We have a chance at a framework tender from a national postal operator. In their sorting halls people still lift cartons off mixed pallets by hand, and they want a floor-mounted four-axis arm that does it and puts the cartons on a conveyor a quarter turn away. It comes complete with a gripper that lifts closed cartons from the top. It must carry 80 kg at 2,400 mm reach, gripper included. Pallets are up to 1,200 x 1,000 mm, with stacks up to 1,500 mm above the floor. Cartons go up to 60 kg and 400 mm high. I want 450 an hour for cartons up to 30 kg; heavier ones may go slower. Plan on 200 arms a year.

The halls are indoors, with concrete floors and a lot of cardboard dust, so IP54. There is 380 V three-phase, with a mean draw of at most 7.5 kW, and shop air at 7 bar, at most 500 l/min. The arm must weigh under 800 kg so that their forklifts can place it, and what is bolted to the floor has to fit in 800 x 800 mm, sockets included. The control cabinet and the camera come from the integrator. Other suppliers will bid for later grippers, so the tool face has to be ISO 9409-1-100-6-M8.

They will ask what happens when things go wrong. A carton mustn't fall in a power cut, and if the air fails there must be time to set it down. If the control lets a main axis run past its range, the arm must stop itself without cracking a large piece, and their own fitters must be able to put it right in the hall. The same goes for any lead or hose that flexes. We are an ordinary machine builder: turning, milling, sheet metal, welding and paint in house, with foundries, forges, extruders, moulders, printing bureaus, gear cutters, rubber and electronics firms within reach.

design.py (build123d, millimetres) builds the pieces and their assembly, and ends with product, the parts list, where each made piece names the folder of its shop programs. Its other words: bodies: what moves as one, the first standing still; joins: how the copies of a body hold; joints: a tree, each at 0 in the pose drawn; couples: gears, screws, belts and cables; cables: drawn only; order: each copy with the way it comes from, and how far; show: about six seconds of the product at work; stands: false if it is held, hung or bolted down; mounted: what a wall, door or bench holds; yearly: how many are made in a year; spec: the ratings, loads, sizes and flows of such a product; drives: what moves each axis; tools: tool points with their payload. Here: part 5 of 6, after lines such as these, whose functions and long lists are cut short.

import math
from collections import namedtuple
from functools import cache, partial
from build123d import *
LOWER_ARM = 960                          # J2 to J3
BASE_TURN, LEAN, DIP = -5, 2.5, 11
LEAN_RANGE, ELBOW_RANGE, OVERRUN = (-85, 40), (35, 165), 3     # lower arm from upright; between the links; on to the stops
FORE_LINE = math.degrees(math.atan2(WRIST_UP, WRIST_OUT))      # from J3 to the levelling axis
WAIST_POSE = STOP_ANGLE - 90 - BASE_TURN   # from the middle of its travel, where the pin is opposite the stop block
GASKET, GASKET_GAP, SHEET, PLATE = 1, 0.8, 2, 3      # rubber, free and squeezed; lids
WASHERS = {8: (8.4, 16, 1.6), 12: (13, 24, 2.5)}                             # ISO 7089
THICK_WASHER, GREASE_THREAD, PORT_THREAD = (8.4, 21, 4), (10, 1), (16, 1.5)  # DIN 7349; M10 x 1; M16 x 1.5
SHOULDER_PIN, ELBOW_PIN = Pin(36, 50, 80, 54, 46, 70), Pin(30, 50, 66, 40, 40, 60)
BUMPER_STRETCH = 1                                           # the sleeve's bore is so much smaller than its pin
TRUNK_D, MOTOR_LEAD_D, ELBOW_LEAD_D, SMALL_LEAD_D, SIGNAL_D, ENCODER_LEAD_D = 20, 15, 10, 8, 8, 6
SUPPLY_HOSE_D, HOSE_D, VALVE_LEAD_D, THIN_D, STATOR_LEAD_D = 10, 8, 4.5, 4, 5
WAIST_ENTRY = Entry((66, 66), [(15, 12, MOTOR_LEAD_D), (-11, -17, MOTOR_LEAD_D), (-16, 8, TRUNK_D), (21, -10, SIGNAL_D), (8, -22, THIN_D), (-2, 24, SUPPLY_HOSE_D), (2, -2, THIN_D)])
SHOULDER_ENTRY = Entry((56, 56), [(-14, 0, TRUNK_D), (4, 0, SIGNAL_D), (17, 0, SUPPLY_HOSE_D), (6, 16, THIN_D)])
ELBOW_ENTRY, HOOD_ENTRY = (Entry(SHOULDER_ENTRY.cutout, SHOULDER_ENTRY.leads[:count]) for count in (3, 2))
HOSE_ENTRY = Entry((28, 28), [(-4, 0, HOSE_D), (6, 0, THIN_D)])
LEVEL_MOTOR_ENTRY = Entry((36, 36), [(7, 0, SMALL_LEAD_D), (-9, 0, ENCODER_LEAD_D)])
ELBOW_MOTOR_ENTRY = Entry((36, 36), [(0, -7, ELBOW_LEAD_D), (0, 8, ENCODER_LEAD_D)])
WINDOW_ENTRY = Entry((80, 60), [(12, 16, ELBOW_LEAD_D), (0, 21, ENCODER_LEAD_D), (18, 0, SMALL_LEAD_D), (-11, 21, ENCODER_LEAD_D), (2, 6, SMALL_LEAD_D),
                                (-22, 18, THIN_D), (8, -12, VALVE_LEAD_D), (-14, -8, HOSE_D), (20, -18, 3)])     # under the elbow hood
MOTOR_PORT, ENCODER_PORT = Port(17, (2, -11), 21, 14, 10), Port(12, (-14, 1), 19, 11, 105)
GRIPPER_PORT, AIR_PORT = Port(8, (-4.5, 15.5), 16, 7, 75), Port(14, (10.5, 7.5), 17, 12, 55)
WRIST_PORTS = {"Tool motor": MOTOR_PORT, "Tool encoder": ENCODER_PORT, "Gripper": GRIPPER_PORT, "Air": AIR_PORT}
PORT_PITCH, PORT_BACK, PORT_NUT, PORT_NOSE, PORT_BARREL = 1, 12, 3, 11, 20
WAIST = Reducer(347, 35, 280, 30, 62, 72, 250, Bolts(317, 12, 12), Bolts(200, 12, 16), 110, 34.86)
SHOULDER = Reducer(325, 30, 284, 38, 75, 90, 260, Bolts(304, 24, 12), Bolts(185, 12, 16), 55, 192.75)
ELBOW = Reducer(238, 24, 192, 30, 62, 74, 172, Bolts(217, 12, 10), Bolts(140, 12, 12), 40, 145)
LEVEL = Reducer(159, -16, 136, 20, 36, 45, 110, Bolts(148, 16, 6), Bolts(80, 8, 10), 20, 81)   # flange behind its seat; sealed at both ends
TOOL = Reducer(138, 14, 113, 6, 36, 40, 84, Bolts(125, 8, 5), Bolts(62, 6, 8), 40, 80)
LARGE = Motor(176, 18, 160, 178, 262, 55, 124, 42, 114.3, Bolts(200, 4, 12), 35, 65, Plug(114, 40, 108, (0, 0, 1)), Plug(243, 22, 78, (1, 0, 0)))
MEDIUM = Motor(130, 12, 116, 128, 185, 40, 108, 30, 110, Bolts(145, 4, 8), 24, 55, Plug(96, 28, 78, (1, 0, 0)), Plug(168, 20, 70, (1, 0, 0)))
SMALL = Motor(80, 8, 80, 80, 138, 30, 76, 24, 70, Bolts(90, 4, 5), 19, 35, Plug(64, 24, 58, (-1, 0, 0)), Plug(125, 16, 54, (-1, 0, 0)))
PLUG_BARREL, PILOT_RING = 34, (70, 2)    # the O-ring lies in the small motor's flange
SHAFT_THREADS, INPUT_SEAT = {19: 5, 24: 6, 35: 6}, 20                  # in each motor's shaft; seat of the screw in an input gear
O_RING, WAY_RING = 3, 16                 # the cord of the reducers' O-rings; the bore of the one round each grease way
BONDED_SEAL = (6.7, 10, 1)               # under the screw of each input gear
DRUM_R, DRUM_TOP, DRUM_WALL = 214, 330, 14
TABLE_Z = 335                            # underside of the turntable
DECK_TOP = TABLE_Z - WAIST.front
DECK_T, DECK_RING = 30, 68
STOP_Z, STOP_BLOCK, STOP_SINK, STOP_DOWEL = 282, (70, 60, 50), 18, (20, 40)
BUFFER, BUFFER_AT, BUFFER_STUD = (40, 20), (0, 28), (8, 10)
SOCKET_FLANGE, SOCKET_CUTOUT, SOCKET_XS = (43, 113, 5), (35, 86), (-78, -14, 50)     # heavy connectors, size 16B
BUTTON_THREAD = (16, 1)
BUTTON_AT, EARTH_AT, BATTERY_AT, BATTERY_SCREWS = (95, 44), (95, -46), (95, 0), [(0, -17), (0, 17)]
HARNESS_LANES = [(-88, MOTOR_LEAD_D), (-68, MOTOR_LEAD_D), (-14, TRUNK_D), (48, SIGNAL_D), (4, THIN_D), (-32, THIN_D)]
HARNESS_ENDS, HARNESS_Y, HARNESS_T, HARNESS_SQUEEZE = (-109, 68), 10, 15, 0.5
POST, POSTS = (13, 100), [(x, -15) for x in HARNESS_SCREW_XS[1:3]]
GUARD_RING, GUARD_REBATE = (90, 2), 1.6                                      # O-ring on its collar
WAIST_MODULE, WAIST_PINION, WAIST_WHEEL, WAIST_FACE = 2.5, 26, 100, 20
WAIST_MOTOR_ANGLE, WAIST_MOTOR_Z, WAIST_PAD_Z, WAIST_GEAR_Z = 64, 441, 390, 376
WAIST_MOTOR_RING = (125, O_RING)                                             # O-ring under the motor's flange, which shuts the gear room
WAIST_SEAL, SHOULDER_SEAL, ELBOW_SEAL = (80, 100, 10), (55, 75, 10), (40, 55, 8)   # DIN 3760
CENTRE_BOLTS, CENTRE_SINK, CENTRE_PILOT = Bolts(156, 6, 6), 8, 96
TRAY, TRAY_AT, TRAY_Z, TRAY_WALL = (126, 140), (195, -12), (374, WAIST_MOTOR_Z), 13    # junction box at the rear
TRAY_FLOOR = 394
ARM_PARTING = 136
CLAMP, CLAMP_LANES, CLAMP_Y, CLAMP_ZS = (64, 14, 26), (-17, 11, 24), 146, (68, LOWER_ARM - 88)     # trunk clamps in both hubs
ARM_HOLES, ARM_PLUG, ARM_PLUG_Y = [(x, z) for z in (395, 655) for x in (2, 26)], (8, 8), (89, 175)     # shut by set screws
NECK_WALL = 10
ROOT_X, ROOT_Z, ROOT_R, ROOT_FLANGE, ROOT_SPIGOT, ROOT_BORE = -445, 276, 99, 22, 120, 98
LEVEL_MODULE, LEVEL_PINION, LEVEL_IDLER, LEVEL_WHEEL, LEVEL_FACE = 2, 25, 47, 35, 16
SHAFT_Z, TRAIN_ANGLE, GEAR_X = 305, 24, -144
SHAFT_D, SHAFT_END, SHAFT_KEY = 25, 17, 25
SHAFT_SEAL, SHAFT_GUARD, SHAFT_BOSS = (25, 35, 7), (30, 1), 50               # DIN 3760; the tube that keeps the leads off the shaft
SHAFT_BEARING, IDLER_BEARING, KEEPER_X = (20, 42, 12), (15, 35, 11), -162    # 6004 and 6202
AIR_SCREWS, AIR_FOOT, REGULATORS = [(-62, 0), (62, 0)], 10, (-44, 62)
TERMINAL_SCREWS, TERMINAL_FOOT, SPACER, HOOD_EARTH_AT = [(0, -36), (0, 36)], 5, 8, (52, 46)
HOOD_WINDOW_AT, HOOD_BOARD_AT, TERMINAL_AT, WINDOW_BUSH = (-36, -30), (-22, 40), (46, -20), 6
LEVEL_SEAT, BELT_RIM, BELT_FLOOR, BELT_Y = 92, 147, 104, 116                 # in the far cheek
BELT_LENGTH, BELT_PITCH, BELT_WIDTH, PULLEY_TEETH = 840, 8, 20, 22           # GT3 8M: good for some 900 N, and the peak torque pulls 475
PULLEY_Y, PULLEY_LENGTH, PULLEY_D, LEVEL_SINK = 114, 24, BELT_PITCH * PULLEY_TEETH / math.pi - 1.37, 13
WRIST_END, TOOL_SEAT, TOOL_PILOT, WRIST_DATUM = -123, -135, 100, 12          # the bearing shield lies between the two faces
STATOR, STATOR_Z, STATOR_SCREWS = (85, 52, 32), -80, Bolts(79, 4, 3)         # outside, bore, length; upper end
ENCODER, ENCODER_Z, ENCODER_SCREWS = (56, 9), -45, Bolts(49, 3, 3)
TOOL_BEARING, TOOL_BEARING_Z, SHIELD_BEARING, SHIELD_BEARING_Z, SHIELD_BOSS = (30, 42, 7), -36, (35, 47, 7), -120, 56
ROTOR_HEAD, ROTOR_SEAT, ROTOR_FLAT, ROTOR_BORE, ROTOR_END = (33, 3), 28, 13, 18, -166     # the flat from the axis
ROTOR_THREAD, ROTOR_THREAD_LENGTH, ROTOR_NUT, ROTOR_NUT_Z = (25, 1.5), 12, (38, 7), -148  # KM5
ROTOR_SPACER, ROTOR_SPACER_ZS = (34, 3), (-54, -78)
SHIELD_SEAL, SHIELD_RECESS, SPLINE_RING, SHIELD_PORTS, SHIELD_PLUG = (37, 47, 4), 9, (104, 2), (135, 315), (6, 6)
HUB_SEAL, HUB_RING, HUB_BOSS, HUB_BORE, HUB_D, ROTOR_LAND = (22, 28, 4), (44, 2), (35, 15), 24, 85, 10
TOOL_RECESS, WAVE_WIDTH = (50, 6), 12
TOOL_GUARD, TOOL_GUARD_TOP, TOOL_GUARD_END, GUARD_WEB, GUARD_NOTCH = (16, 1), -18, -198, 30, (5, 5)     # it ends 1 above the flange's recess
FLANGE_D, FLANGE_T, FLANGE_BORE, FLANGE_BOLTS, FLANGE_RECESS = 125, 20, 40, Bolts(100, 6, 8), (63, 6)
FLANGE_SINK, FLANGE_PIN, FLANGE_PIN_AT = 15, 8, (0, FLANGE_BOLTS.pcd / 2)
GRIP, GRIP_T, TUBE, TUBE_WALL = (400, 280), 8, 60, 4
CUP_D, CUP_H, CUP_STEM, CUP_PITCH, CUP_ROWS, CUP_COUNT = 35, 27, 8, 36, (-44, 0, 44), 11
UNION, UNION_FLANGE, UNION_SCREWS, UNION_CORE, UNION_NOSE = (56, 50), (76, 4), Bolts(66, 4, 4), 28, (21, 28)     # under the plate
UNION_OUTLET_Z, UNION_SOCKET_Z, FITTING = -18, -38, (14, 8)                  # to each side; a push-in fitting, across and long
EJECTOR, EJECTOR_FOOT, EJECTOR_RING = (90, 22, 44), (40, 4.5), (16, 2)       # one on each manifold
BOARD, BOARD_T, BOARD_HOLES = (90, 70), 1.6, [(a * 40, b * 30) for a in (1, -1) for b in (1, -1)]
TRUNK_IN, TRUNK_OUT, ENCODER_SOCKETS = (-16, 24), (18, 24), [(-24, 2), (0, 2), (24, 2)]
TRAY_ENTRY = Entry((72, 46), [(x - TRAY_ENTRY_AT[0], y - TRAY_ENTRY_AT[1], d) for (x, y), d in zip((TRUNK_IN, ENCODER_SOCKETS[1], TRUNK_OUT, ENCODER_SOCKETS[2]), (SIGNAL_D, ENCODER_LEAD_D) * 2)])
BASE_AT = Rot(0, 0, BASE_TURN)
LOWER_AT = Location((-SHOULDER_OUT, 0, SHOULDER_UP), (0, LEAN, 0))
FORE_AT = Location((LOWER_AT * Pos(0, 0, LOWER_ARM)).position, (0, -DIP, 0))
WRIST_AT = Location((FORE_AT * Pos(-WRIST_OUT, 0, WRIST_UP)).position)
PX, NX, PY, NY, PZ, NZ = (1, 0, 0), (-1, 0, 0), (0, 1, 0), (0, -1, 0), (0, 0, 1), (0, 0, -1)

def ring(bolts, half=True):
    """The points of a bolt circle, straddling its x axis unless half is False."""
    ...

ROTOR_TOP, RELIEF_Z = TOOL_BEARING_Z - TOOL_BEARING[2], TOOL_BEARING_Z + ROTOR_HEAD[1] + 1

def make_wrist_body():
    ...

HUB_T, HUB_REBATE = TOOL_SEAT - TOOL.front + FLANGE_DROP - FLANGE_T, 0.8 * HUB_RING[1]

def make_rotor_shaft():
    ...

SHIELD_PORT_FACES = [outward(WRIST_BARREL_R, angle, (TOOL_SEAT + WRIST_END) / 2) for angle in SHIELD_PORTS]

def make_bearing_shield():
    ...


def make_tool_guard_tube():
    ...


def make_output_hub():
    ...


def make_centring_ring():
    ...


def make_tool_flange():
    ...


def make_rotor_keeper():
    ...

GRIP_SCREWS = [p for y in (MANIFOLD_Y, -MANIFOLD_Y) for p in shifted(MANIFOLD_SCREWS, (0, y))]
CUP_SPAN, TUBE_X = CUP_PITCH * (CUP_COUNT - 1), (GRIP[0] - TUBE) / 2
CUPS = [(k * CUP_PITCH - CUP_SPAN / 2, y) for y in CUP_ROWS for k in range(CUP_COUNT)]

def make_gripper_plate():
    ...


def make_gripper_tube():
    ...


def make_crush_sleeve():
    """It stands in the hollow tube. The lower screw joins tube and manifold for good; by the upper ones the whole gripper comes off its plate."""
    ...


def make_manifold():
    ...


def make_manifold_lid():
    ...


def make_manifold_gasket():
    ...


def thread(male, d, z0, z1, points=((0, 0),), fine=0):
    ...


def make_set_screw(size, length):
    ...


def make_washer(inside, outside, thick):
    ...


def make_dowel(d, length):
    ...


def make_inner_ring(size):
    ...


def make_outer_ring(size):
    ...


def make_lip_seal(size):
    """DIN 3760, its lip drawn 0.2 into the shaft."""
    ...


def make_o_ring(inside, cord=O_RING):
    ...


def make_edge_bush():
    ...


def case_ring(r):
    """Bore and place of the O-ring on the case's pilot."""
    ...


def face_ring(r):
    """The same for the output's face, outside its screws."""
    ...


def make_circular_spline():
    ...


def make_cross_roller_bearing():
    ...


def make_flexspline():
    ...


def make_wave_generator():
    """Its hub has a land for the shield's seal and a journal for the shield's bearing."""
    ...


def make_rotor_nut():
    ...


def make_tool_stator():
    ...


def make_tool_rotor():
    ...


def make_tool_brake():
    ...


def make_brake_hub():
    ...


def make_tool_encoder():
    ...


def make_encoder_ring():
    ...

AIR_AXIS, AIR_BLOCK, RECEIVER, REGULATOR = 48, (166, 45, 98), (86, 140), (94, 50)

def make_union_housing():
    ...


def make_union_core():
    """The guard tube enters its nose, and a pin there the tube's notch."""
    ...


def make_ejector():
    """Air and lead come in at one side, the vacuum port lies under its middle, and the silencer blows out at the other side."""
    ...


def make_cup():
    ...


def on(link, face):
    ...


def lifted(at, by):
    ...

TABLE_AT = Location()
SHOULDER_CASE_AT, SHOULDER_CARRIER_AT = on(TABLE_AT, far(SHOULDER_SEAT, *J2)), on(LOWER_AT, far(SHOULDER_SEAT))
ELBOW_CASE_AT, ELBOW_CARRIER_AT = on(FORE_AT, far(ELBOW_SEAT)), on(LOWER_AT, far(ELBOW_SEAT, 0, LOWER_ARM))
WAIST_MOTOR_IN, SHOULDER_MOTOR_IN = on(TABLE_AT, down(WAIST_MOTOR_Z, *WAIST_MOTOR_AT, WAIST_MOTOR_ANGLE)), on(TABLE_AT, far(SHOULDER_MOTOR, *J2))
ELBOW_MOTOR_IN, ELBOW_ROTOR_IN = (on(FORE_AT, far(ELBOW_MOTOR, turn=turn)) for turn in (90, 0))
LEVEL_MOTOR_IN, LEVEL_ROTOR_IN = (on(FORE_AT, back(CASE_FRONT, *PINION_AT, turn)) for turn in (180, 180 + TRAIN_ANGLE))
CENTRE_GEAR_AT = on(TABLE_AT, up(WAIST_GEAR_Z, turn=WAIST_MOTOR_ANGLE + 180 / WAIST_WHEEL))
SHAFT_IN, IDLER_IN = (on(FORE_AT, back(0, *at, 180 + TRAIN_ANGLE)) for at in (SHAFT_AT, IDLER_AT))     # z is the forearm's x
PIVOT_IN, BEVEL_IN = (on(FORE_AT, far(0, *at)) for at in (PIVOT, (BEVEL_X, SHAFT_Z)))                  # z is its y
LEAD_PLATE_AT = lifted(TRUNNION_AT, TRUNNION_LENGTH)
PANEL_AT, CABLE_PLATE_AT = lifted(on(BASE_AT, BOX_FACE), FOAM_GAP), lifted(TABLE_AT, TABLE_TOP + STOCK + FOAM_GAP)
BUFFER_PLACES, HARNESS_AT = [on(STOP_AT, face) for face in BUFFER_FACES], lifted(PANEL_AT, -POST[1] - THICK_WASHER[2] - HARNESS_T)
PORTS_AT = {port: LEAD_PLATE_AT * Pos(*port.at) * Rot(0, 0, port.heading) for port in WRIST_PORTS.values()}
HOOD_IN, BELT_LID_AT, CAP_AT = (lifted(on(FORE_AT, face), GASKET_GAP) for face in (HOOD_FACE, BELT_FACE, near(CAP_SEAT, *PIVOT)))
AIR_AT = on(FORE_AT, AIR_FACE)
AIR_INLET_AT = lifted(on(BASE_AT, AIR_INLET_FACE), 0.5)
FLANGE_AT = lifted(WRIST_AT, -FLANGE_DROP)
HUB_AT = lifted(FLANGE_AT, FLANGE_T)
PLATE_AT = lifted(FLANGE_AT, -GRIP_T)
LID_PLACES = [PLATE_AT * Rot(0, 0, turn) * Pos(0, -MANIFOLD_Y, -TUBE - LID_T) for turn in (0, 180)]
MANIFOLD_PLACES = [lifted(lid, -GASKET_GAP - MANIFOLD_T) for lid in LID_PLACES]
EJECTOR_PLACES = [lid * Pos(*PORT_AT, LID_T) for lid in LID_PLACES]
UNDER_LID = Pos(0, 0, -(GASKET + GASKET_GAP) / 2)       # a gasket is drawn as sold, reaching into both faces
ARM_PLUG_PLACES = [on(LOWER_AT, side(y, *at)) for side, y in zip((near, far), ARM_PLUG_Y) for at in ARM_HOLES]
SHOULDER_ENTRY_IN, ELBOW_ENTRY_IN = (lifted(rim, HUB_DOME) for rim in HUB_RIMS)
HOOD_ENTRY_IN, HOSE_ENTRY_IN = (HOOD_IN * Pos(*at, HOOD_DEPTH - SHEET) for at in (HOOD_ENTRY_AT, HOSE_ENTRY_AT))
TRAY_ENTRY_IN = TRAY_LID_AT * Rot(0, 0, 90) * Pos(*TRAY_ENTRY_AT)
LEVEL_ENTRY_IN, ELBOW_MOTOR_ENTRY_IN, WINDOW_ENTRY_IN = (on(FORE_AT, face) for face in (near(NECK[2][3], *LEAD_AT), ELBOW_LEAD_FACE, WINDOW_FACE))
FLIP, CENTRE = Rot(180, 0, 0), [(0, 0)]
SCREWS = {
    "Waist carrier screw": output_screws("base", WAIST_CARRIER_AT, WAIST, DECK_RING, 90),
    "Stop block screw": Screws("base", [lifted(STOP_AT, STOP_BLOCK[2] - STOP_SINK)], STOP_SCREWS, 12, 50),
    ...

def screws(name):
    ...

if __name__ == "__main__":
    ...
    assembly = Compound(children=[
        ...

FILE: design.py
        WRIST_AT * make_wrist_body(),  # Wrist body-1
        lifted(WRIST_AT, ROTOR_TOP) * make_inner_ring(TOOL_BEARING),  # Rotor bearing inner-1
        lifted(WRIST_AT, ROTOR_TOP) * make_outer_ring(TOOL_BEARING),  # Rotor bearing outer-1
        lifted(WRIST_AT, ENCODER_Z) * make_rotor_keeper(),  # Rotor keeper-1
        WRIST_AT * make_tool_encoder(),  # Tool encoder-1
        WRIST_AT * make_encoder_ring(),  # Tool encoder ring-1
        WRIST_AT * make_tool_brake(),  # Tool brake-1
        WRIST_AT * make_brake_hub(),  # Tool brake hub-1
        WRIST_AT * make_tool_stator(),  # Tool stator-1
        WRIST_AT * make_tool_rotor(),  # Tool rotor-1
        WRIST_AT * make_rotor_shaft(),  # Rotor shaft-1
        *[lifted(WRIST_AT, z - ROTOR_SPACER[1]) * make_washer(ROTOR_SEAT, *ROTOR_SPACER) for z in ROTOR_SPACER_ZS],  # Rotor spacer
        lifted(WRIST_AT, ROTOR_NUT_Z) * make_rotor_nut(),  # Rotor nut-1
        WRIST_AT * make_bearing_shield(),  # Bearing shield-1
        lifted(WRIST_AT, SHIELD_BEARING_Z) * make_inner_ring(SHIELD_BEARING),  # Shield bearing inner-1
        lifted(WRIST_AT, SHIELD_BEARING_Z) * make_outer_ring(SHIELD_BEARING),  # Shield bearing outer-1
        lifted(WRIST_AT, TOOL_SEAT + SHIELD_RECESS + SHIELD_SEAL[2]) * FLIP * make_lip_seal(SHIELD_SEAL),  # Shield seal-1
        *[lifted(on(WRIST_AT, face), -0.5) * make_set_screw(*SHIELD_PLUG) for face in SHIELD_PORT_FACES],  # Shield plug
        lifted(WRIST_AT, TOOL_SEAT - 0.3 * SPLINE_RING[1]) * make_o_ring(*SPLINE_RING),  # Spline O-ring-1
        WRIST_AT * make_circular_spline(),  # Circular spline-1
        WRIST_AT * make_cross_roller_bearing(),  # Cross roller bearing-1
        WRIST_AT * make_flexspline(),  # Flexspline-1
        WRIST_AT * make_wave_generator(),  # Wave generator-1
        HUB_AT * make_output_hub(),  # Output hub-1
        lifted(HUB_AT, HUB_T + TOOL_RECESS[1] - HUB_REBATE / 2) * make_o_ring(*HUB_RING),  # Output hub O-ring-1
        lifted(HUB_AT, HUB_T + HUB_BOSS[1] - HUB_SEAL[2]) * make_lip_seal(HUB_SEAL),  # Output hub seal-1
        lifted(WRIST_AT, TOOL_GUARD_END) * make_tool_guard_tube(),  # Tool guard tube-1
        lifted(WRIST_AT, TOOL_GUARD_TOP) * make_edge_bush(),  # Edge bush-1
        FLANGE_AT * make_tool_flange(),  # Tool flange-1

        FLANGE_AT * Pos(*FLANGE_PIN_AT, 1 - GRIP_T) * make_dowel(FLANGE_PIN, 16),  # Flange dowel-1
        FLANGE_AT * make_centring_ring(),  # Centring ring-1
        PLATE_AT * make_gripper_plate(),  # Gripper plate-1
        *[PLATE_AT * FLIP * Pos(*at) * make_washer(*WASHERS[8]) for at in ring(FLANGE_BOLTS, False)],  # Gripper washer
        PLATE_AT * make_union_housing(),  # Rotary union housing-1
        PLATE_AT * make_union_core(),  # Rotary union core-1
        *[PLATE_AT * Rot(0, 0, turn) * Pos(TUBE_X, 0, -TUBE / 2) * make_gripper_tube() for turn in (0, 180)],  # Gripper tube
        *[PLATE_AT * Pos(*at, TUBE_WALL - TUBE) * make_crush_sleeve() for at in GRIP_SCREWS],  # Crush sleeve
        *[at * make_manifold_lid() for at in LID_PLACES],  # Manifold lid
        *[at * UNDER_LID * make_manifold_gasket() for at in LID_PLACES],  # Manifold gasket
        *[at * make_manifold() for at in MANIFOLD_PLACES],  # Manifold
        *[lifted(at, 0.3 * EJECTOR_RING[1]) * make_o_ring(*EJECTOR_RING) for at in EJECTOR_PLACES],  # Ejector O-ring
        *[at * make_ejector() for at in EJECTOR_PLACES],  # Ejector
        *[at * Pos(*place) * make_cup() for at in MANIFOLD_PLACES for place in CUPS],  # Suction cup

        *screws("Waist carrier screw"),  # Waist carrier screw
        *screws("Stop block screw"),  # Stop block screw
        *screws("Connector plate screw"),  # Connector plate screw
        *screws("Socket screw"),  # Socket screw
        *screws("Post screw"),  # Post screw
        *screws("Harness saddle screw"),  # Harness saddle screw
        *screws("Harness cap screw"),  # Harness cap screw
        *screws("Battery screw"),  # Battery screw
        *screws("Earth screw"),  # Earth screw
        *screws("Base earth screw"),  # Base earth screw
        *screws("Turntable earth screw"),  # Turntable earth screw
        *screws("Waist case screw"),  # Waist case screw
        *screws("Stop pin screw"),  # Stop pin screw
        *screws("Waist motor screw"),  # Waist motor screw
        *screws("Shoulder case screw"),  # Shoulder case screw
        *screws("Shoulder motor screw"),  # Shoulder motor screw
        *screws("Turntable board screw"),  # Turntable board screw
        *screws("Junction lid screw"),  # Junction lid screw
        *screws("Cable plate screw"),  # Cable plate screw
        *screws("Centre gear screw"),  # Centre gear screw
        *screws("Waist pinion screw"),  # Waist pinion screw
        *screws("Shoulder input screw"),  # Shoulder input screw
        *screws("Elbow input screw"),  # Elbow input screw
        *screws("Shoulder output screw"),  # Shoulder output screw
        *screws("Elbow output screw"),  # Elbow output screw
        *screws("Arm earth screw"),  # Arm earth screw
        *screws("Trunk clamp screw"),  # Trunk clamp screw
        *screws("Hub cover screw"),  # Hub cover screw
        *screws("Elbow case screw"),  # Elbow case screw
        *screws("Elbow motor screw"),  # Elbow motor screw
        *screws("Forearm screw"),  # Forearm screw
        *screws("Levelling motor screw"),  # Levelling motor screw
        *screws("Keeper screw"),  # Keeper screw
        *screws("Idler screw"),  # Idler screw
        *screws("Gear case screw"),  # Gear case screw
        *screws("Levelling case screw"),  # Levelling case screw
        *screws("Bevel gearbox screw"),  # Bevel gearbox screw
        *screws("Belt lid screw"),  # Belt lid screw
        *screws("Wrist cap screw"),  # Wrist cap screw
        *screws("Elbow board screw"),  # Elbow board screw
        *screws("Elbow earth screw"),  # Elbow earth screw
        *screws("Terminal screw"),  # Terminal screw
        *screws("Hood screw"),  # Hood screw
        *screws("Air unit screw"),  # Air unit screw
        *screws("Levelling pinion screw"),  # Levelling pinion screw
        *screws("Levelling wheel screw"),  # Levelling wheel screw
        *screws("Bevel pulley screw"),  # Bevel pulley screw
        *screws("Reducer pulley screw"),  # Reducer pulley screw
        *screws("Levelling output screw"),  # Levelling output screw
        *screws("Trunnion screw"),  # Trunnion screw
        *screws("Wrist earth screw"),  # Wrist earth screw
        *screws("Encoder screw"),  # Encoder screw
        *screws("Brake screw"),  # Brake screw
        *screws("Stator screw"),  # Stator screw
        *screws("Tool case screw"),  # Tool case screw
        *screws("Flange screw"),  # Flange screw
        *screws("Gripper screw"),  # Gripper screw
        *screws("Union screw"),  # Union screw
        *screws("Manifold lid screw"),  # Manifold lid screw
        *screws("Ejector screw"),  # Ejector screw
        *screws("Manifold screw"),  # Manifold screw
        *screws("Gripper release screw"),  # Gripper release screw
    ])


# ---------------------------------------------------------------- Pieces
RED, BLACK, GREY = "#b01218 paint", "#2a2a2c paint", "#333336 paint"
# The foundry delivers the A356 castings in temper T6 (solution-treated, quenched and aged), which their threads and walls count on.
IRON, CAST, ALLOY, SHEET_ALLOY, RUBBER, GEAR_STEEL = "ductile iron", "aluminium A356", "aluminium 6061-T6", "aluminium 5052-H32", "rubber NBR", "case-hardening steel 16MnCr5"
MADE = {
    "Base": (IRON, BLACK), "Turntable": (IRON, RED), "Lower arm": (IRON, RED),
    "Elbow housing": (CAST, RED), "Forearm": (CAST, RED), "Wrist body": (CAST, BLACK),
    "Connector plate": ("mild steel S235", BLACK), "Stop block": ("steel C45", "blackened steel"), "Stop pin": ("steel C45", "blackened steel"),
    "Waist guard tube": ("steel C45", "steel"), "Bearing keeper": ("mild steel S235", "blackened steel"),
    **{name: (GEAR_STEEL, "steel") for name in ("Centre gear", "Waist pinion", "Levelling pinion", "Levelling idler", "Levelling wheel")},
    **{name: ("alloy steel 42CrMo4", "steel") for name in ("Idler pin", "Levelling shaft", "Trunnion", "Rotor shaft")},
    **{name: (SHEET_ALLOY, RED) for name in ("Junction lid", "Gear case lid", "Belt lid")},
    "Hub cover": ("aluminium 1050-H14", RED), "Elbow hood": ("PC-ABS V0", "#b01218 plastic"), "Wrist cap": (ALLOY, GREY), "Junction board": ("FR4", "#1d6b35 plastic"),
    **{name + " gasket": (RUBBER, "black rubber") for name in ("Junction", "Hub", "Hood", "Gear case", "Belt", "Cap", "Manifold")},
    "Tool guard tube": (ALLOY, "aluminium"), "Output hub": ("steel C45", "blackened steel"), "Tool flange": ("steel C45", "#e8dfbf paint"),
    "Gripper plate": (ALLOY, BLACK), "Gripper tube": (ALLOY, BLACK), "Manifold": (ALLOY, "white paint"), "Manifold lid": (ALLOY, "white paint"),
    "Crush sleeve": (ALLOY, "aluminium"), "Cable plate": (SHEET_ALLOY, RED), "Lead plate": (SHEET_ALLOY, "aluminium"), "Connector gasket": ("foam", "black rubber"),
    "Cable gasket": ("foam", "black rubber"), "Shaft guard tube": (ALLOY, "aluminium"), "Rotor keeper": ("stainless steel 304", "steel"), "Centring ring": ("steel C45", "blackened steel"),
    "Bearing shield": (ALLOY, BLACK), **{name + " stop pin": ("steel C45", "blackened steel") for name in ("Shoulder", "Elbow")},
    **{"Harness " + name: ("acetal (POM)", "black plastic") for name in ("saddle", "cap")},
}


def bought(name, grams, material="steel", finish=None, threads=()):
    return {"bought": name, "material": material, "finish": finish or material, "grams": round(grams, 1), **({"threads": list(threads)} if threads else {})}


def motor_pieces(prefix, m, name, kg):
    end = thread(False, SHAFT_THREADS[m.shaft], m.shaft_length, m.shaft_length - 20)
    return {f"{prefix} stator": bought(name, 620 * kg, "aluminium", GREY), f"{prefix} rotor": bought(name, 220 * kg, threads=end),
            f"{prefix} brake": bought(name, 130 * kg, "steel", GREY), f"{prefix} encoder": bought(name, 30 * kg, "aluminium", GREY)}


def reducer_pieces(prefix, r, name, grams, input_threads=()):
    case, carrier, each_disc, each_bearing, shaft = grams
    size = r.out_bolts.size
    threads = () if r is LEVEL else thread(False, size, r.front, r.front - 2 * size, ring(r.out_bolts))
    rings = {} if r is LEVEL else {f"{prefix} {where} O-ring": {"bought": f"ORING {size_of(r)[0]}x{O_RING}"} for where, size_of in (("case", case_ring), ("face", face_ring))}
    return {f"{prefix} reducer case": bought(name, case, "steel", GREY if r is LEVEL else RED), f"{prefix} reducer carrier": bought(name, carrier, threads=threads),
            f"{prefix} reducer disc": bought(name, each_disc), f"{prefix} main bearing": bought(name, each_bearing), f"{prefix} output seal": bought(name, r.out / 6, "rubber FKM", "black rubber"),
            f"{prefix} reducer input": bought(name, shaft, threads=input_threads), **rings}


def bearing_pieces(prefix, name, grams=0):
    return {f"{prefix} bearing {part}": bought(name, share * grams) if grams else {"bought": name} for part, share in (("inner", 0.3), ("outer", 0.7))}


def port_pieces(prefix, port):
    name, nut_top = CONNECTORS[port], SHEET + PORT_NUT
    threads = lambda male, z0, z1: thread(male, port.d, z0, z1, fine=PORT_PITCH)
    return {f"{prefix} socket": bought(name + ": panel socket", port.d ** 2 / 12, "brass", "steel", threads(True, 0, PORT_NOSE)),
            f"{prefix} socket nut": bought(f"ring nut M{port.d} x {PORT_PITCH}", port.d / 6, "brass", "steel", threads(False, SHEET, nut_top)),
            f"{prefix} plug": bought(name + ": angled plug with strain relief", port.d ** 2 / 7, "zinc", "black plastic", threads(False, nut_top + 1, PORT_NOSE))}


def pulley_thread(start):
    return thread(False, 5, start + PULLEY_LENGTH - 0.5, start + PULLEY_LENGTH - 16.5)


STRAIN_WAVE, BEVEL = "hollow strain wave reducer size 32, 80:1, with sealed cross roller bearing and journalled input hub", "bevel gearbox 1:1, 20 N m, hollow input 12 mm square, slotted flange"
TOOL_MOTOR, TOOL_BRAKE, TOOL_ENCODER = "frameless servo motor 85 x 32, 400 V 0.75 kW 2.2 N m", "spring-applied brake 24 V 10 W 3 N m", "hollow-shaft absolute multi-turn encoder 5 V 19 bit"
LEVEL_REDUCER = "sealed cycloidal reducer size 40, 81:1, with input shaft on its own bearings"
AIR_UNIT = "air service unit 10 bar: filter, non-return valve, 0.7 l receiver, two regulators and pressure switch 24 V"
GROMMETS = {"Waist": WAIST_ENTRY, "Junction": TRAY_ENTRY, "Shoulder": SHOULDER_ENTRY, "Elbow": ELBOW_ENTRY, "Hood": HOOD_ENTRY, "Hose": HOSE_ENTRY}
BUSHES = {"Lead": LEVEL_MOTOR_ENTRY, "Elbow lead": ELBOW_MOTOR_ENTRY, "Window": WINDOW_ENTRY}
ROTARY_UNION = "rotary union 10 bar with one 6 mm way and a slip ring of 6 x 2 A 24 V; two outlets and two sockets"
CONNECTORS = {MOTOR_PORT: "keyed power connector M17, 6 poles and earth, 630 V 14 A", ENCODER_PORT: "keyed connector M12, 8 poles",
              GRIPPER_PORT: "keyed connector M8, 6 poles", AIR_PORT: f"bulkhead air coupling M14 for {HOSE_D} mm hose, 10 bar"}
cable_entry = lambda kind, entry: bought("split {} IP54 with strain relief, cut-out {} x {}, for leads of {} mm".format(kind, *entry.cutout, ", ".join(str(d) for _, _, d in entry.leads)),
                                         math.prod(entry.cutout) / 150, "rubber EPDM", "black rubber")
socket = lambda contacts, key, grams: bought(f"heavy-duty modular bulkhead connector size 16B, {contacts} and earth, keyed {key}, with its seal", grams, "aluminium", GREY)
lip_seal = lambda size: bought("lip seal DIN 3760 {} x {} x {}".format(*size), size[1] / 2.5, "rubber FKM", "black rubber")
PIECES = {
    **{name: {"folder": name.lower().replace(" ", "_"), "material": material, "finish": finish} for name, (material, finish) in MADE.items()},
    **{name: {"bought": f"{s.standard} M{s.size}x{s.length}", "finish": "blackened steel"} for name, s in SCREWS.items()},
    **motor_pieces("Waist motor", LARGE, "servo motor 180 frame, 400 V 4.4 kW 28 N m, with 24 V 16 N m brake and absolute encoder", 23),
    **motor_pieces("Large motor", LARGE, "servo motor 180 frame, 400 V 4.4 kW 28 N m, with 24 V 45 N m brake and absolute encoder", 23),
    **motor_pieces("Elbow motor", MEDIUM, "servo motor 130 frame, 400 V 3 kW 14.3 N m, with 24 V 20 N m brake and absolute encoder", 12.5),
    **motor_pieces("Levelling motor", SMALL, "servo motor 80 frame, 400 V 1 kW 3.2 N m, with 24 V 5 N m brake and absolute encoder", 4),
    **reducer_pieces("Waist", WAIST, "hollow cycloidal reducer size 200, 34.86:1", (14600, 18700, 5000, 1700, 3400), thread(False, 6, TABLE_Z - WAIST_GEAR_Z, TABLE_Z - WAIST_GEAR_Z + 10, ring(CENTRE_BOLTS))),
    **reducer_pieces("Shoulder", SHOULDER, "cycloidal reducer size 500, 192.75:1", (9400, 30000, 6200, 2100, 1200)),
    **reducer_pieces("Elbow", ELBOW, "cycloidal reducer size 160, 145:1", (4700, 10000, 2500, 950, 550)),
    **reducer_pieces("Levelling", LEVEL, LEVEL_REDUCER, (2000, 2700, 600, 230, 140), pulley_thread(PULLEY_Y - LEVEL_SEAT)),
    "Levelling rear seal": bought(LEVEL_REDUCER, 18, "rubber FKM", "black rubber"), "Levelling input seal": bought(LEVEL_REDUCER, 6, "rubber FKM", "black rubber"),
    "Levelling input bearing": bought(LEVEL_REDUCER, 18), "Levelling grease plug": bought(LEVEL_REDUCER, 1),
    "Circular spline": bought(STRAIN_WAVE, 1600, "steel", BLACK), "Cross roller bearing": bought(STRAIN_WAVE, 320), "Wave generator": bought(STRAIN_WAVE, 510),
    "Flexspline": bought(STRAIN_WAVE, 630, "steel", "blackened steel", thread(False, 8, TOOL_SEAT - TOOL.front, TOOL_SEAT - TOOL.front + 15, ring(TOOL.out_bolts))),
    "Tool stator": bought(TOOL_MOTOR, 720, "steel", "copper"), "Tool rotor": bought(TOOL_MOTOR, 310),
    "Tool brake": bought(TOOL_BRAKE, 400), "Tool brake hub": bought(TOOL_BRAKE, 70),
    "Tool encoder": bought(TOOL_ENCODER, 25, "aluminium", "green paint"), "Tool encoder ring": bought(TOOL_ENCODER, 20),
    "Bevel gearbox case": bought(BEVEL, 950, "aluminium"), "Bevel gearbox input": bought(BEVEL, 50), "Bevel gearbox output": bought(BEVEL, 370, threads=pulley_thread(PULLEY_Y)),
    "Pulley": bought(f"timing pulley GT3 {BELT_PITCH}M, {PULLEY_TEETH} teeth, keyed bore {SHAFT_END}", 130, "aluminium"),
    "Belt": bought(f"timing belt GT3 {BELT_LENGTH}-{BELT_PITCH}M-{BELT_WIDTH}", 95, "rubber CR", "black rubber"),
    **bearing_pieces("Centre", "ball bearing 6820, 100 x 125 x 13", 310), **bearing_pieces("Wrist", "sealed ball bearing 6814, 70 x 90 x 10", 140),
    **bearing_pieces("Idler", "BEARING 6202"), **bearing_pieces("Shaft", "BEARING 6004"), **bearing_pieces("Rotor", "sealed ball bearing 6806, 30 x 42 x 7", 26),
    **bearing_pieces("Shield", "sealed ball bearing 6807, 35 x 47 x 7", 29), "Shield plug": {"bought": "ISO4026 M{}x{}".format(*SHIELD_PLUG)},
    **{name: bought("narrow lip seal {} x {} x {}".format(*size), size[1] / 10, "rubber FKM", "black rubber") for name, size in (("Shield seal", SHIELD_SEAL), ("Output hub seal", HUB_SEAL))},
    **{name + " O-ring": {"bought": "ORING {}x{}".format(*size)} for name, size in (("Spline", SPLINE_RING), ("Output hub", HUB_RING), ("Grease way", (WAY_RING, O_RING)), ("Waist motor", WAIST_MOTOR_RING))},
    "Bonded seal": bought("bonded sealing washer U {} x {} x {}, steel with a vulcanised lip".format(*BONDED_SEAL), 0.3),
    **{name: piece for prefix, port in WRIST_PORTS.items() for name, piece in port_pieces(prefix, port).items()},
    "Harness post": bought("hexagon spacer M8 x {1}, {0} across flats".format(*POST), 100, "steel", "zinc steel", thread(False, 8, 0, -20) + thread(False, 8, -POST[1], 20 - POST[1])),
    "Rotor spacer": bought("spacer ring {} x {} x {}".format(ROTOR_SEAT, *ROTOR_SPACER), 7),
    "Rotor nut": bought("self-locking shaft nut KM5, M25 x 1.5", 28, threads=thread(False, ROTOR_THREAD[0], 0, -ROTOR_NUT[1], fine=ROTOR_THREAD[1])),
    "Guard tube seal": lip_seal(WAIST_SEAL), "Shoulder input seal": lip_seal(SHOULDER_SEAL), "Elbow input seal": lip_seal(ELBOW_SEAL), "Shaft seal": lip_seal(SHAFT_SEAL),
    "Levelling motor O-ring": {"bought": "ORING {}x{}".format(*PILOT_RING)}, "Ejector O-ring": {"bought": "ORING {}x{}".format(*EJECTOR_RING)},
    "Stop dowel": {"bought": "ISO2338 {}x{}".format(*STOP_DOWEL)}, "Forearm dowel": {"bought": "ISO2338 10x24"}, "Flange dowel": {"bought": f"ISO2338 {FLANGE_PIN}x16"}, "Arm plug": {"bought": "ISO4026 M{}x{}".format(*ARM_PLUG)},
    "Earth washer": {"bought": "ISO7089 M8"}, "Gripper washer": {"bought": "ISO7089 M8"}, "Forearm washer": {"bought": "ISO7089 M12"}, "Earth nut": {"bought": "ISO4032 M8"},
    **{name + " washer": bought("thick washer DIN 7349 M8", 9) for name in ("Idler", "Saddle")}, "Gasket spacer": bought("spacer 6.4 x 10 x 4", 1.5), "Guard tube O-ring": {"bought": "ORING {}x{}".format(*GUARD_RING)},
    "Base earth lug": bought("ring cable lug M8 for 4 mm2", 2, "copper"), "Base lock washer": bought("serrated lock washer DIN 6798 M8", 0.7),
    "Earth lug": bought("ring cable lug M6 for 4 mm2", 2, "copper"), "Lock washer": bought("serrated lock washer DIN 6798 M6", 0.3),
    "Wrist earth lug": bought("ring cable lug M5 for 1.5 mm2", 1, "copper"), "Wrist lock washer": bought("serrated lock washer DIN 6798 M5", 0.2), "Cable clamp": bought("cable clamp 3 mm for M5", 1),
    "End washer": bought("shaft end washer GN 184, 25 mm", 12), "Large end washer": bought("shaft end washer GN 184, 45 mm", 70),
    "Wheel key": bought("parallel key DIN 6885 A 5 x 5 x 25", 5),
    "Grease nipple": bought("grease nipple DIN 71412 M10 x 1", 8, "steel", "zinc steel", thread(True, GREASE_THREAD[0], 0, -7, fine=GREASE_THREAD[1])),
    "Grease plug": bought("taper plug DIN 906 M10 x 1", 5, threads=thread(True, GREASE_THREAD[0], 0, -10, fine=GREASE_THREAD[1])),
    "Gallery plug": bought("taper plug DIN 906 M16 x 1.5", 13, threads=thread(True, PORT_THREAD[0], 0, -10, fine=PORT_THREAD[1])),
    "Buffer": bought("polyurethane buffer {} x {} with M{} stud".format(*BUFFER, BUFFER_STUD[0]), 45, "rubber NBR", "black rubber", thread(True, BUFFER_STUD[0], 0, -BUFFER_STUD[1])),
    **{name + " bumper": bought(f"polyurethane sleeve {pin.d - BUMPER_STRETCH} x {pin.sleeve} x {pin.free - pin.lever}", pin.d / 2, "TPU", "black rubber") for name, pin in (("Shoulder", SHOULDER_PIN), ("Elbow", ELBOW_PIN))},
    **{f"{name} grommet": cable_entry("grommet", entry) for name, entry in GROMMETS.items()}, **{f"{name} bush": cable_entry("bush", entry) for name, entry in BUSHES.items()},
    "Edge bush": bought("cable bush 13 mm for a 14 mm hole", 0.5, "rubber EPDM", "black rubber"),
    "Trunk clamp": bought(f"two-piece cable clamp for {TRUNK_D}, {SIGNAL_D} and {SUPPLY_HOSE_D} mm, for M6", 18, "PA6", "black plastic"),
    "Socket": socket("6 x 70 A 1000 V, 12 x 10 A", "A", 380), "Arm socket": socket("3 x 40 A 690 V, 6 x 16 A 500 V, 24 x 10 A", "B", 340), "Signal socket": socket("24 signal contacts", "C", 290),
    "Brake release button": bought("push button M16, 24 V 3 A, IP65", 20, "steel", "black plastic", thread(True, BUTTON_THREAD[0], 0, -8, fine=BUTTON_THREAD[1])),
    "Encoder battery": bought("encoder battery box 3.6 V 2.6 Ah, primary lithium, with fuse", 35, "ABS", "black plastic", thread(False, 3, 0, -9, BATTERY_SCREWS)),
    "Terminal block": bought("pluggable spring terminal block 24 ways, 630 V 41 A", 90, "PA6", "grey plastic"), "Board spacer": bought("spacer 3.2 x 6 x 8", 1, "PA6", "white plastic"),
    "Air inlet": bought(f"bulkhead air coupling M16 x 1.5 for {SUPPLY_HOSE_D} mm hose, 10 bar", 45, "brass", "steel", thread(True, PORT_THREAD[0], 0, -DRUM_WALL, fine=PORT_THREAD[1])),
    "Air unit": bought(AIR_UNIT, 2400, "aluminium", GREY), "Regulator knob": bought(AIR_UNIT, 12, "ABS", "#b01218 plastic"),
    "Rotary union housing": bought(ROTARY_UNION, 300, "aluminium", BLACK), "Rotary union core": bought(ROTARY_UNION, 160),
    "Ejector": bought("compact vacuum ejector with two multi-stage cartridges, 210 l/min of air at 6 bar, draws 720 l/min free and 72 at 50 kPa; "
                      "with its own normally open suction valve and normally closed blow-off valve 24 V, non-return valve and vacuum sensor", 260, "aluminium", BLACK),
    "Suction cup": bought(f"bellows suction cup {CUP_D} mm, M8, with a flow valve that shuts when uncovered", 14, "rubber NBR", "#1f4a1a rubber", thread(True, 8, CUP_STEM, 0)),
}


# ---------------------------------------------------------------- Bodies and joints
def one(*names):
    return [name + "-1" for name in names]


def some(name, last, first=1):
    return [f"{name}-{k}" for k in range(first, last + 1)]


def set_of(name):
    return some(name, len(SCREWS[name].faces) * len(SCREWS[name].points))


def motor(prefix):
    return [f"{prefix} {part}-1" for part in ("stator", "brake", "encoder", "rotor")]


def ports(part):
    return [f"{prefix} {part}-1" for prefix in WRIST_PORTS]


def reducer_case(prefix):
    return [*one(f"{prefix} reducer case", f"{prefix} output seal"), *some(f"{prefix} main bearing", 2)]


def reducer_carrier(prefix):
    return [f"{prefix} reducer carrier-1", *some(f"{prefix} reducer disc", 2)]


def xyz(at):
    return [round(v, 3) + 0.0 for v in at.position]


def normal(at, way=1):
    return [round(way * v, 6) + 0.0 for v in Plane(at).z_dir]


LEVEL_INPUT_PARTS = ["Levelling input seal-1", *some("Levelling input bearing", 2), *some("Levelling grease plug", 2)]
BODIES = {
    "base": [*one("Base", "Waist guard tube", "Guard tube O-ring", "Waist face O-ring", "Grease way O-ring"), *reducer_carrier("Waist")],
    "turntable": [*one("Turntable", "Waist case O-ring", "Centre bearing outer", "Guard tube seal", "Stop pin", "Junction board", "Junction gasket", "Junction lid", "Junction grommet", "Shoulder case O-ring", "Shoulder input seal",
                       "Earth lug", "Lock washer", "Cable gasket", "Cable plate", "Waist grommet", "Waist motor O-ring"), "Grease plug-3", "Grease plug-9", *some("Gasket spacer", 8, 7),
                  *reducer_case("Waist"), *reducer_case("Shoulder"), *motor("Waist motor")[:3], *motor("Large motor")[:3], *some("Grease nipple", 2), *some("Shoulder stop pin", 2), *some("Shoulder bumper", 2)],
    "waist input": one("Waist reducer input", "Centre gear", "Centre bearing inner"),
    "waist rotor": one("Waist motor rotor", "Waist pinion", "Large end washer"),
    "shoulder rotor": one("Large motor rotor", "Shoulder reducer input", "Bonded seal"),

    "lower arm": [*one("Lower arm", "Shoulder face O-ring", "Elbow face O-ring", "Shoulder grommet", "Elbow grommet"), *reducer_carrier("Shoulder"), *reducer_carrier("Elbow"),
                  *(copy for name in ("Grease plug", "Hub gasket", "Hub cover", "Trunk clamp") for copy in some(name, 2)), *some("Arm plug", len(ARM_PLUG_PLACES)), "Earth lug-3", "Lock washer-3",
                  *some("Grease way O-ring", 3, 2)],
    "forearm": [*one("Elbow housing", "Forearm", "Forearm dowel", "Elbow case O-ring", "Elbow input seal", "Elbow stop pin", "Elbow bumper", "Terminal block", "Hood gasket", "Elbow hood", "Hood grommet", "Hose grommet", "Lead bush", "Elbow lead bush", "Window bush",
                     "Air unit", "Idler pin", "Idler bearing inner", "Idler washer", "Bearing keeper", "Shaft seal", "Shaft guard tube", "Levelling motor O-ring", "Gear case gasket", "Gear case lid",
                     "Bevel gearbox case", "Belt", "Belt gasket", "Belt lid", "Levelling rear seal", "Wrist bearing outer", "Cap gasket", "Wrist cap"),
                *reducer_case("Elbow"), *reducer_case("Levelling"), *motor("Elbow motor")[:3], *motor("Levelling motor")[:3], *some("Board spacer", 4), *some("Regulator knob", 2), *some("Shaft bearing outer", 2), *some("Forearm washer", 6),
                *some("Grease nipple", 4, 3), "Grease plug-4", "Junction board-2", "Earth lug-2", "Lock washer-2"],
    "elbow rotor": [*one("Elbow motor rotor", "Elbow reducer input"), "Bonded seal-2"],
    "levelling rotor": one("Levelling motor rotor", "Levelling pinion", "End washer"),
    "levelling idler": one("Levelling idler", "Idler bearing outer"),
    "levelling shaft": [*one("Levelling shaft", "Levelling wheel", "Wheel key", "Bevel gearbox input"), *some("Shaft bearing inner", 2), "End washer-2"],
    "bevel output": ["Bevel gearbox output-1", "Pulley-1", "End washer-3"],
    "levelling input": ["Levelling reducer input-1", "Pulley-2", "End washer-4"],
    "wrist": [*one("Wrist body", "Trunnion", "Wrist bearing inner", "Rotor bearing outer", "Rotor keeper", "Tool encoder", "Tool brake", "Tool stator", "Circular spline", "Cross roller bearing"),
              *reducer_carrier("Levelling"), *LEVEL_INPUT_PARTS, *one("Lead plate", "Cable clamp", "Wrist earth lug", "Wrist lock washer"), *ports("socket"), *ports("socket nut"), *ports("plug"),
              *one("Bearing shield", "Shield bearing outer", "Shield seal", "Spline O-ring", "Tool guard tube", "Edge bush", "Rotary union core"), *some("Shield plug", 2)],
    "tool rotor": [*one("Rotor shaft", "Tool rotor", "Tool brake hub", "Tool encoder ring", "Rotor bearing inner", "Shield bearing inner", "Wave generator", "Rotor nut"), *some("Rotor spacer", 2)],
    "tool": [*one("Tool flange", "Flexspline", "Output hub", "Output hub O-ring", "Output hub seal", "Flange dowel", "Centring ring", "Gripper plate", "Rotary union housing"),
             *some("Suction cup", 2 * len(CUPS)), *some("Crush sleeve", 8), *some("Gripper washer", 6),
             *(copy for name in ("Gripper tube", "Manifold lid", "Manifold gasket", "Manifold", "Ejector", "Ejector O-ring") for copy in some(name, 2))],
}
for name, screw_set in SCREWS.items():
    BODIES[screw_set.body] += set_of(name)


def hinge(name, parent, child, at, way=1, limits=None):
    return {"name": name, "type": "hinge", "on": parent, "moves": child, "at": xyz(at), "axis": normal(at, way), **({"range": [round(v, 1) for v in limits]} if limits else {})}


def spindle(name, parent, at, way=1):
    return hinge(name, parent, name, at, way)


ELBOW_POSE = 90 - LEAN - DIP + FORE_LINE      # between the two links
JOINTS = [
    hinge("waist", "base", "turntable", lifted(TABLE_AT, TABLE_Z), 1, (-160 - WAIST_POSE, 160 - WAIST_POSE)),
    hinge("shoulder", "turntable", "lower arm", SHOULDER_CASE_AT, -1, [LEAN - end for end in LEAN_RANGE[::-1]]),
    hinge("elbow", "lower arm", "forearm", ELBOW_CASE_AT, -1, [ELBOW_POSE - end for end in ELBOW_RANGE[::-1]]),
    # Slaved to shoulder and elbow: the controller keeps their sum within this range
    hinge("levelling", "forearm", "wrist", PIVOT_IN, -1, (-110, 50)),
    hinge("tool turn", "wrist", "tool", lifted(WRIST_AT, TOOL_SEAT - TOOL.nose), 1, (-360, 360)),
    spindle("waist input", "turntable", CENTRE_GEAR_AT), spindle("waist rotor", "turntable", WAIST_MOTOR_IN, -1),
    spindle("shoulder rotor", "turntable", SHOULDER_MOTOR_IN, -1), spindle("elbow rotor", "forearm", ELBOW_MOTOR_IN, -1),
    spindle("levelling input", "forearm", lifted(PIVOT_IN, LEVEL_SEAT), -1), spindle("bevel output", "forearm", lifted(BEVEL_IN, BELT_FLOOR), -1),
    spindle("levelling shaft", "forearm", lifted(SHAFT_IN, KEEPER_X)), spindle("levelling idler", "forearm", lifted(IDLER_IN, GEAR_X)),
    spindle("levelling rotor", "forearm", LEVEL_MOTOR_IN), spindle("tool rotor", "wrist", lifted(WRIST_AT, STATOR_Z)),
]


def couple(follows, drive, ratio, *between, **words):
    return {"follows": follows, "drive": drive, "ratio": ratio, "between": one(*between), **words}


COUPLES = [
    couple("waist input", "waist", -WAIST.ratio, "Waist reducer input", "Waist reducer carrier", unit=True),
    couple("waist rotor", "waist input", -WAIST_WHEEL / WAIST_PINION, "Waist pinion", "Centre gear"),
    couple("shoulder rotor", "shoulder", SHOULDER.ratio, "Shoulder reducer input", "Shoulder reducer carrier", unit=True),
    couple("elbow rotor", "elbow", -ELBOW.ratio, "Elbow reducer input", "Elbow reducer carrier", unit=True),
    couple("levelling input", "levelling", LEVEL.ratio, "Levelling reducer input", "Levelling reducer carrier", unit=True),
    {"follows": "bevel output", "drive": "levelling input", "between": some("Pulley", 2), "belt": "Belt-1"},
    couple("levelling shaft", "bevel output", 1, "Bevel gearbox input", "Bevel gearbox output", unit=True),
    couple("levelling idler", "levelling shaft", -LEVEL_WHEEL / LEVEL_IDLER, "Levelling idler", "Levelling wheel"),
    couple("levelling rotor", "levelling idler", -LEVEL_IDLER / LEVEL_PINION, "Levelling pinion", "Levelling idler"),
    couple("tool rotor", "tool turn", -TOOL.ratio, "Wave generator", "Flexspline", unit=True),
]
# Rated torque: the motor's, times the ratio, times 0.8, or the reducer's rating if that is less
# In service the controller's ramps keep the tilt on the waist's bearing under its allowable 8,820 N m (4,900 at rest) and that on the tool's
# under 313 N m; the peaks are reached only in an emergency stop, which stays within the bearings' momentary ratings of twice those.
DRIVES = [{"joint": joint, "by": [by[0], by[-1]], "rated": rated, "peak": peak, "speed": speed, "brake": True} for joint, by, rated, peak, speed in (
    ("waist", motor("Waist motor"), 1960, 4900, 125), ("shoulder", motor("Large motor"), 4300, 10700, 93), ("elbow", motor("Elbow motor"), 1600, 4000, 124),
    ("levelling", motor("Levelling motor"), 290, 860, 230), ("tool turn", one("Tool stator", "Tool rotor"), 137, 304, 300))]
JOINS = [[*pair, "press"] for pair in (
    one("Centre bearing inner", "Centre gear"), one("Centre bearing outer", "Turntable"), one("Wrist bearing outer", "Forearm"), one("Idler bearing outer", "Levelling idler"), one("Rotor bearing inner", "Rotor shaft"),
    one("Guard tube seal", "Turntable"), one("Shoulder input seal", "Turntable"), one("Elbow input seal", "Elbow housing"), one("Shaft seal", "Elbow housing"),
    one("Lead bush", "Elbow housing"), one("Elbow lead bush", "Elbow housing"), one("Window bush", "Elbow housing"), one("Edge bush", "Tool guard tube"), one("Forearm dowel", "Forearm"), one("Flange dowel", "Tool flange"),
    one("Shield bearing inner", "Wave generator"), one("Shield seal", "Bearing shield"), one("Output hub seal", "Output hub"),
    one("Elbow bumper", "Elbow stop pin"), *zip(some("Shoulder bumper", 2), some("Shoulder stop pin", 2)),
    one("Stop dowel", "Stop block"), *((copy, "Air unit-1") for copy in some("Regulator knob", 2)), *((copy, "Levelling shaft-1") for copy in some("Shaft bearing inner", 2)))]
JOINS += [[*one(f"{name} grommet", cover), "snap"] for name, cover in (("Waist", "Cable plate"), ("Junction", "Junction lid"), ("Hood", "Elbow hood"), ("Hose", "Elbow hood"))]
JOINS += [[*pair, "snap"] for pair in zip(one("Shoulder grommet", "Elbow grommet"), some("Hub cover", 2))]
JOINS += [[*one(*pair), "glue"] for pair in (("Tool guard tube", "Wrist body"), ("Shaft guard tube", "Elbow housing"))]


# ---------------------------------------------------------------- Cables and hoses
# The cabinet is left out; its drivers, contactors and two-channel stop circuit end at the three differently keyed sockets on the base.
#   Socket         400 V three-phase from two drivers, 20 A rated and 50 A peak each, on six 70 A contacts and 4 mm2: waist and shoulder
#                  motor, one hybrid cable each with earth. Their brake pairs (24 V, 0.9 and 1.3 A) and the release button take 6 of its 12 small contacts.
#   Arm socket     the trunk of 23 cores to the 24-way block in the elbow hood: elbow motor (400 V, 11 A, 33 A peak, 2.5 mm2) on the 40 A contacts;
#                  levelling motor (3.5 A, 11 A peak) and tool motor (2.6 A, 8 A peak) on the 16 A ones, each on a driver of its own; on 13 of the
#                  24 small ones their brake pairs (24 V, 0.9, 0.5 and 0.4 A), the gripper's six cores (24 V, 0 V, suction off, blow-off, two
#                  vacuum sensors; 0.4 A) and the pressure switch; and earth.
#   Signal socket  5 V 1 A and five RS-485 pairs: the turntable's board serves the waist and shoulder encoders, the elbow's the other three.
#   Wrist          the leads that flex are gripped under the elbow hood and end in four plugs with cable glands behind the wrist cap. From
#                  their sockets short tails lead to stator and brake, to the encoder, and down the guard tube to the rotary union and its slip ring.
#   Stop           category 1: the stop button has the drivers brake along the path at 5 m/s2 at most, and at 2.7 with a 68 kg carton 400 high, which asks half of
#                  an outer cup's 40; at rest, or after 1.5 s, the circuit cuts the drivers and the brakes' 24 V. In a power cut the drivers brake
#                  on the energy that the motors give back, and a buffer keeps the 24 V for 2 s. The waist's brake holds no weight and is
#                  small: if it drops in at speed, it gives 2,140 N m and 7 m/s2 at the carton, 36 N on that cup.
#   Waist          its leads are rated for a twist of 360 degrees a metre; between the harness clamp and the grommet they take under 300.
#   The battery (3.6 V) keeps the encoders' turn counts through the signal trunk. While the button is held, the cabinet
#   releases the brake of the axis that is chosen on its pendant.
#   Earth: 4 mm2 wires lead from the sockets' earth contacts to the connector plate, the base, the turntable and the lower arm, and from the
#   trunk's earth core to the elbow housing; one of 1.5 mm2 leads on to the wrist. The seats of their lugs stay bare.
#   Air: 7 bar, 420 l/min, from the inlet on the base to the air unit, and on at 6 bar through the rotary union to both ejectors, unswitched.
#   Each ejector switches its own suction and blow-off; without current it sucks, so a power cut leaves the carton on the cups.
#   The air unit's 0.7 l bridge only dips. The air panel, which comes with the arm but isn't drawn, has a pressure switch, a non-return valve and a
#   receiver of 40 l, good for 5.7 s at 6 bar, in which the carton is set down (3 s). A hose that bursts beyond it drops the carton, inside the cell's fence.
def run(body, link, *points):
    """Points of a cable on one link, each x, y, z and, where something holds it, the way that it heads there."""
    return [(body, (link * Pos(p[:3])).position, Plane(link * Plane(p[:3], z_dir=p[3]).location).z_dir if p[3:] else None) for p in points]


def backward(points):
    return [(body, at, way and -way) for body, at, way in points[::-1]]


def cable(d, *runs, finish="black rubber"):
    """Where it lies free, it heads along the circle through that point and its neighbours."""
    points, through = [point for part in runs for point in part], []
    for k, (body, at, way) in enumerate(points):
        if way is None:
            before, after = at - points[k - 1][1], points[k + 1][1] - at
            way = (before / before.dot(before) + after / after.dot(after)).normalized()
        through.append([body, [round(v, 3) + 0.0 for v in at], [round(v, 4) + 0.0 for v in way]])
    return {"d": d, "finish": finish, "through": through}


GREEN, HOSE = "green plastic", "blue plastic"
in_base, on_panel, on_table, in_arm, in_forearm, in_hood, in_wrist = (partial(run, body, link) for body, link in (
    ("base", BASE_AT), ("base", PANEL_AT), ("turntable", TABLE_AT), ("lower arm", LOWER_AT), ("forearm", FORE_AT), ("forearm", HOOD_IN), ("wrist", WRIST_AT)))


def out_of(body, at, entry, k, inside=-2, outside=SHEET + 4):
    """Lead k through its hole in a grommet or bush, heading out."""
    return run(body, at, *((*entry.leads[k][:2], z, PZ) for z in (inside, outside)))


def into(*where):
    return backward(out_of(*where))


def from_socket(k, y, x=0):
    return on_panel((SOCKET_XS[k] + x, y, -14, NZ))


def through_the_clamp(k):
    return run("base", HARNESS_AT, *((HARNESS_LANES[k][0], HARNESS_Y, z, NZ) for z in (HARNESS_T, 0)))


def up_the_waist(k):
    """Up the guard tube, in which the lead twists, and out through the cable plate."""
    return in_base((*WAIST_ENTRY.leads[k][:2], DECK_TOP - DECK_RING, PZ)) + out_of("turntable", CABLE_PLATE_AT, WAIST_ENTRY, k)


def up_the_arm(k):
    """In at the shoulder's hub cover, through both clamps and out at the elbow's: the loops outside twist about the axes."""
    x, y = CLAMP_LANES[k], CLAMP_Y + CLAMP[2] / 2
    lower, upper = (in_arm(*((x, y, z + side * CLAMP[1] / 2, PZ) for side in (-1, 1))) for z in CLAMP_ZS)
    hole = SHOULDER_ENTRY.leads[k][0]
    return (into("lower arm", SHOULDER_ENTRY_IN, SHOULDER_ENTRY, k) + in_arm((hole, y + 61, 0, NY), ((x + hole) / 2, y + 18, 18)) + lower + in_arm((x, ARM_PARTING, LOWER_ARM / 2, PZ))
            + upper + in_arm(((x + hole) / 2, y + 23, LOWER_ARM - 24)) + out_of("lower arm", ELBOW_ENTRY_IN, ELBOW_ENTRY, k))


def to_the_wrist(lane):
    """Through the root beside the bridge of the shaft's guard tube, in a wave whose slack the wrist draws on, and along the near cheek."""
    return in_forearm((ROOT_X - 24, -32, ROOT_Z + 14 + lane, NX), (-562, -122, 298 + lane, NX), (-650, -40, 300 + lane, NX), (-745, -116, 300 + lane, NX), (-830, -106, 284 + lane), (-930, -104, 246 + lane))


def to_the_plug(body, at, plug):
    return run(body, at, (PLUG_BARREL * plug.way[0], plug.out, PLUG_BARREL * plug.way[2] - plug.behind, tuple(-v for v in plug.way)))


def to_the_lug(body, at, size=6):
    return run(body, at, (-size - 10, 0, 3, PX), (-size - 8, 0, 3, PX))


def to_the_port(port):
    return run("wrist", PORTS_AT[port], (PORT_BARREL, 0, port.high, NX))


def from_port(port, across=0):
    return run("wrist", LEAD_PLATE_AT, (port.at[0] + across, port.at[1], -PORT_BACK, NZ))


def down_the_tool(lane):
    """Down the guard tube to the union's core."""
    return in_wrist((*lane, TOOL_GUARD_TOP + 2, NZ), (*lane, TOOL_GUARD_END - 1, NZ))


def to_the_ejector(k, z, at, *bow):
    """From the rotary union, in a bow under the gripper plate."""
    side = partial(run, "tool", PLATE_AT * Rot(0, 0, 180 * k))
    start, end = side(*((0, -UNION[0] / 2 - out, z, NY) for out in (0, FITTING[1]))), run("tool", EJECTOR_PLACES[k], *((at[0], -EJECTOR[1] / 2 - out, at[1], PY) for out in (FITTING[1], 0)))
    return start + side(*bow) + end


from_terminal = lambda x, y: in_hood((TERMINAL_AT[0] + x, TERMINAL_AT[1] + y, 32, PZ))
from_board = lambda at: in_hood((HOOD_BOARD_AT[0] + at[0], HOOD_BOARD_AT[1] + at[1], SPACER + BOARD_T + 6, PZ))
from_tray = lambda k: out_of("turntable", TRAY_ENTRY_IN, TRAY_ENTRY, k, TRAY_FLOOR + 13 - TRAY_Z[1])
through_window = lambda k: run("forearm", WINDOW_ENTRY_IN, (*WINDOW_ENTRY.leads[k][:2], 1 - WINDOW_BUSH / 2, NZ))
from_regulator = lambda k: run("forearm", AIR_AT, (REGULATORS[k], AIR_BLOCK[1] / 2 + REGULATOR[1] + 8, AIR_AXIS + 1, PY))
CABLES = [
    # Waist and shoulder motor, and their encoders
    cable(MOTOR_LEAD_D, from_socket(0, 22), through_the_clamp(0), in_base((-72, -195, 92), (-20, -88, 91), (6, -19, 125)), up_the_waist(0), on_table((68, -15, 513), (123, -26, 496), (155, -2, 466), (169, 55, 462)), to_the_plug("turntable", WAIST_MOTOR_IN, LARGE.plug)),
    cable(MOTOR_LEAD_D, from_socket(0, -8), through_the_clamp(1), in_base((-52, -150, 62), (-24, -55, 100)), up_the_waist(1), on_table((-48, -13, 528), (-126, -32, 577), (-202, -102, 596), (-278, -133, 591), (-378, -132, 578), (-400, -146, 575)), to_the_plug("turntable", SHOULDER_MOTOR_IN, LARGE.plug)),
    cable(SIGNAL_D, from_socket(2, 0), through_the_clamp(3), in_base((36, -90, 80)), up_the_waist(3), on_table((51, -17, 519), (134, -26, 522)), backward(from_tray(0))),
    cable(ENCODER_LEAD_D, from_tray(3), on_table((114, 19, 554), (57, 36, 576), (-35, 130, 606), (19, 258, 642), (133, 247, 672)), to_the_plug("turntable", WAIST_MOTOR_IN, LARGE.encoder_plug)),
    cable(ENCODER_LEAD_D, from_tray(1), on_table((157, -12, 531), (-25, -19, 595), (-127, -36, 596), (-223, -75, 599), (-296, -142, 608), (-316, -198, 613), (-333, -323, 606)), to_the_plug("turntable", SHOULDER_MOTOR_IN, LARGE.encoder_plug)),
    # Power trunk, signal trunk and air to the elbow
    cable(TRUNK_D, from_socket(1, 8), through_the_clamp(2), in_base((-14, -110, 58), (-15, -36, 92)), up_the_waist(2), on_table((-51, 55, 551), (-176, 302, 603), (-360, 364, 659)), up_the_arm(0),
          in_forearm((-45, 364, 46), (-198, 334, 249)), into("forearm", HOOD_ENTRY_IN, HOOD_ENTRY, 0), backward(from_terminal(8, 2))),
    cable(SIGNAL_D, from_tray(2), on_table((161, -4, 510), (19, 56, 578), (-37, 111, 592), (-203, 312, 629), (-352, 340, 664)), up_the_arm(1),
          in_forearm((-36, 354, 63), (-176, 314, 247)), into("forearm", HOOD_ENTRY_IN, HOOD_ENTRY, 1), in_hood((28, 26, 74), (11, 39, 66)), backward(from_board(TRUNK_IN))),
    cable(SUPPLY_HOSE_D, run("base", AIR_INLET_AT, (0, 0, -DRUM_WALL - 8, NZ)), in_base((-2, 40, 151)), up_the_waist(5), on_table((-21, 85, 552), (-159, 312, 581), (-362, 333, 653)), up_the_arm(2),
          in_forearm((-1, 344, 56), (-103, 304, 342), (-129, 201, 411)), backward(from_regulator(1)), finish=HOSE),
    # From the hood to the elbow and levelling motors
    cable(ELBOW_LEAD_D, from_terminal(0, 28), in_hood((30, 3, 73), (-13, -11, 74), (-27, -15, 55)), through_window(0), in_forearm((-266, 6, 261), (-228, -1, 226), (-207, 5, 212)),
          out_of("forearm", ELBOW_MOTOR_ENTRY_IN, ELBOW_MOTOR_ENTRY, 0, -20), in_forearm((5, -16, 173), (30, -38, 157)), to_the_plug("forearm", ELBOW_MOTOR_IN, MEDIUM.plug)),
    cable(ENCODER_LEAD_D, from_board(ENCODER_SOCKETS[2]), in_hood((-9, 28, 47), (-25, 6, 46)), through_window(1), in_forearm((-252, 18, 250), (-235, 15, 239)),
          out_of("forearm", ELBOW_MOTOR_ENTRY_IN, ELBOW_MOTOR_ENTRY, 1, -20), in_forearm((10, -41, 186), (32, -73, 170)), to_the_plug("forearm", ELBOW_MOTOR_IN, MEDIUM.encoder_plug)),
    cable(SMALL_LEAD_D, from_terminal(-8, 14), in_hood((15, -14, 64), (-14, -26, 53)), through_window(2), in_forearm((-266, 20, 268), (-263, 15, 259)),
          out_of("forearm", LEVEL_ENTRY_IN, LEVEL_MOTOR_ENTRY, 0, -NECK_WALL, 2), in_forearm((-236, -86, 184, (0.7, -1, 0))), to_the_plug("forearm", LEVEL_MOTOR_IN, SMALL.plug)),
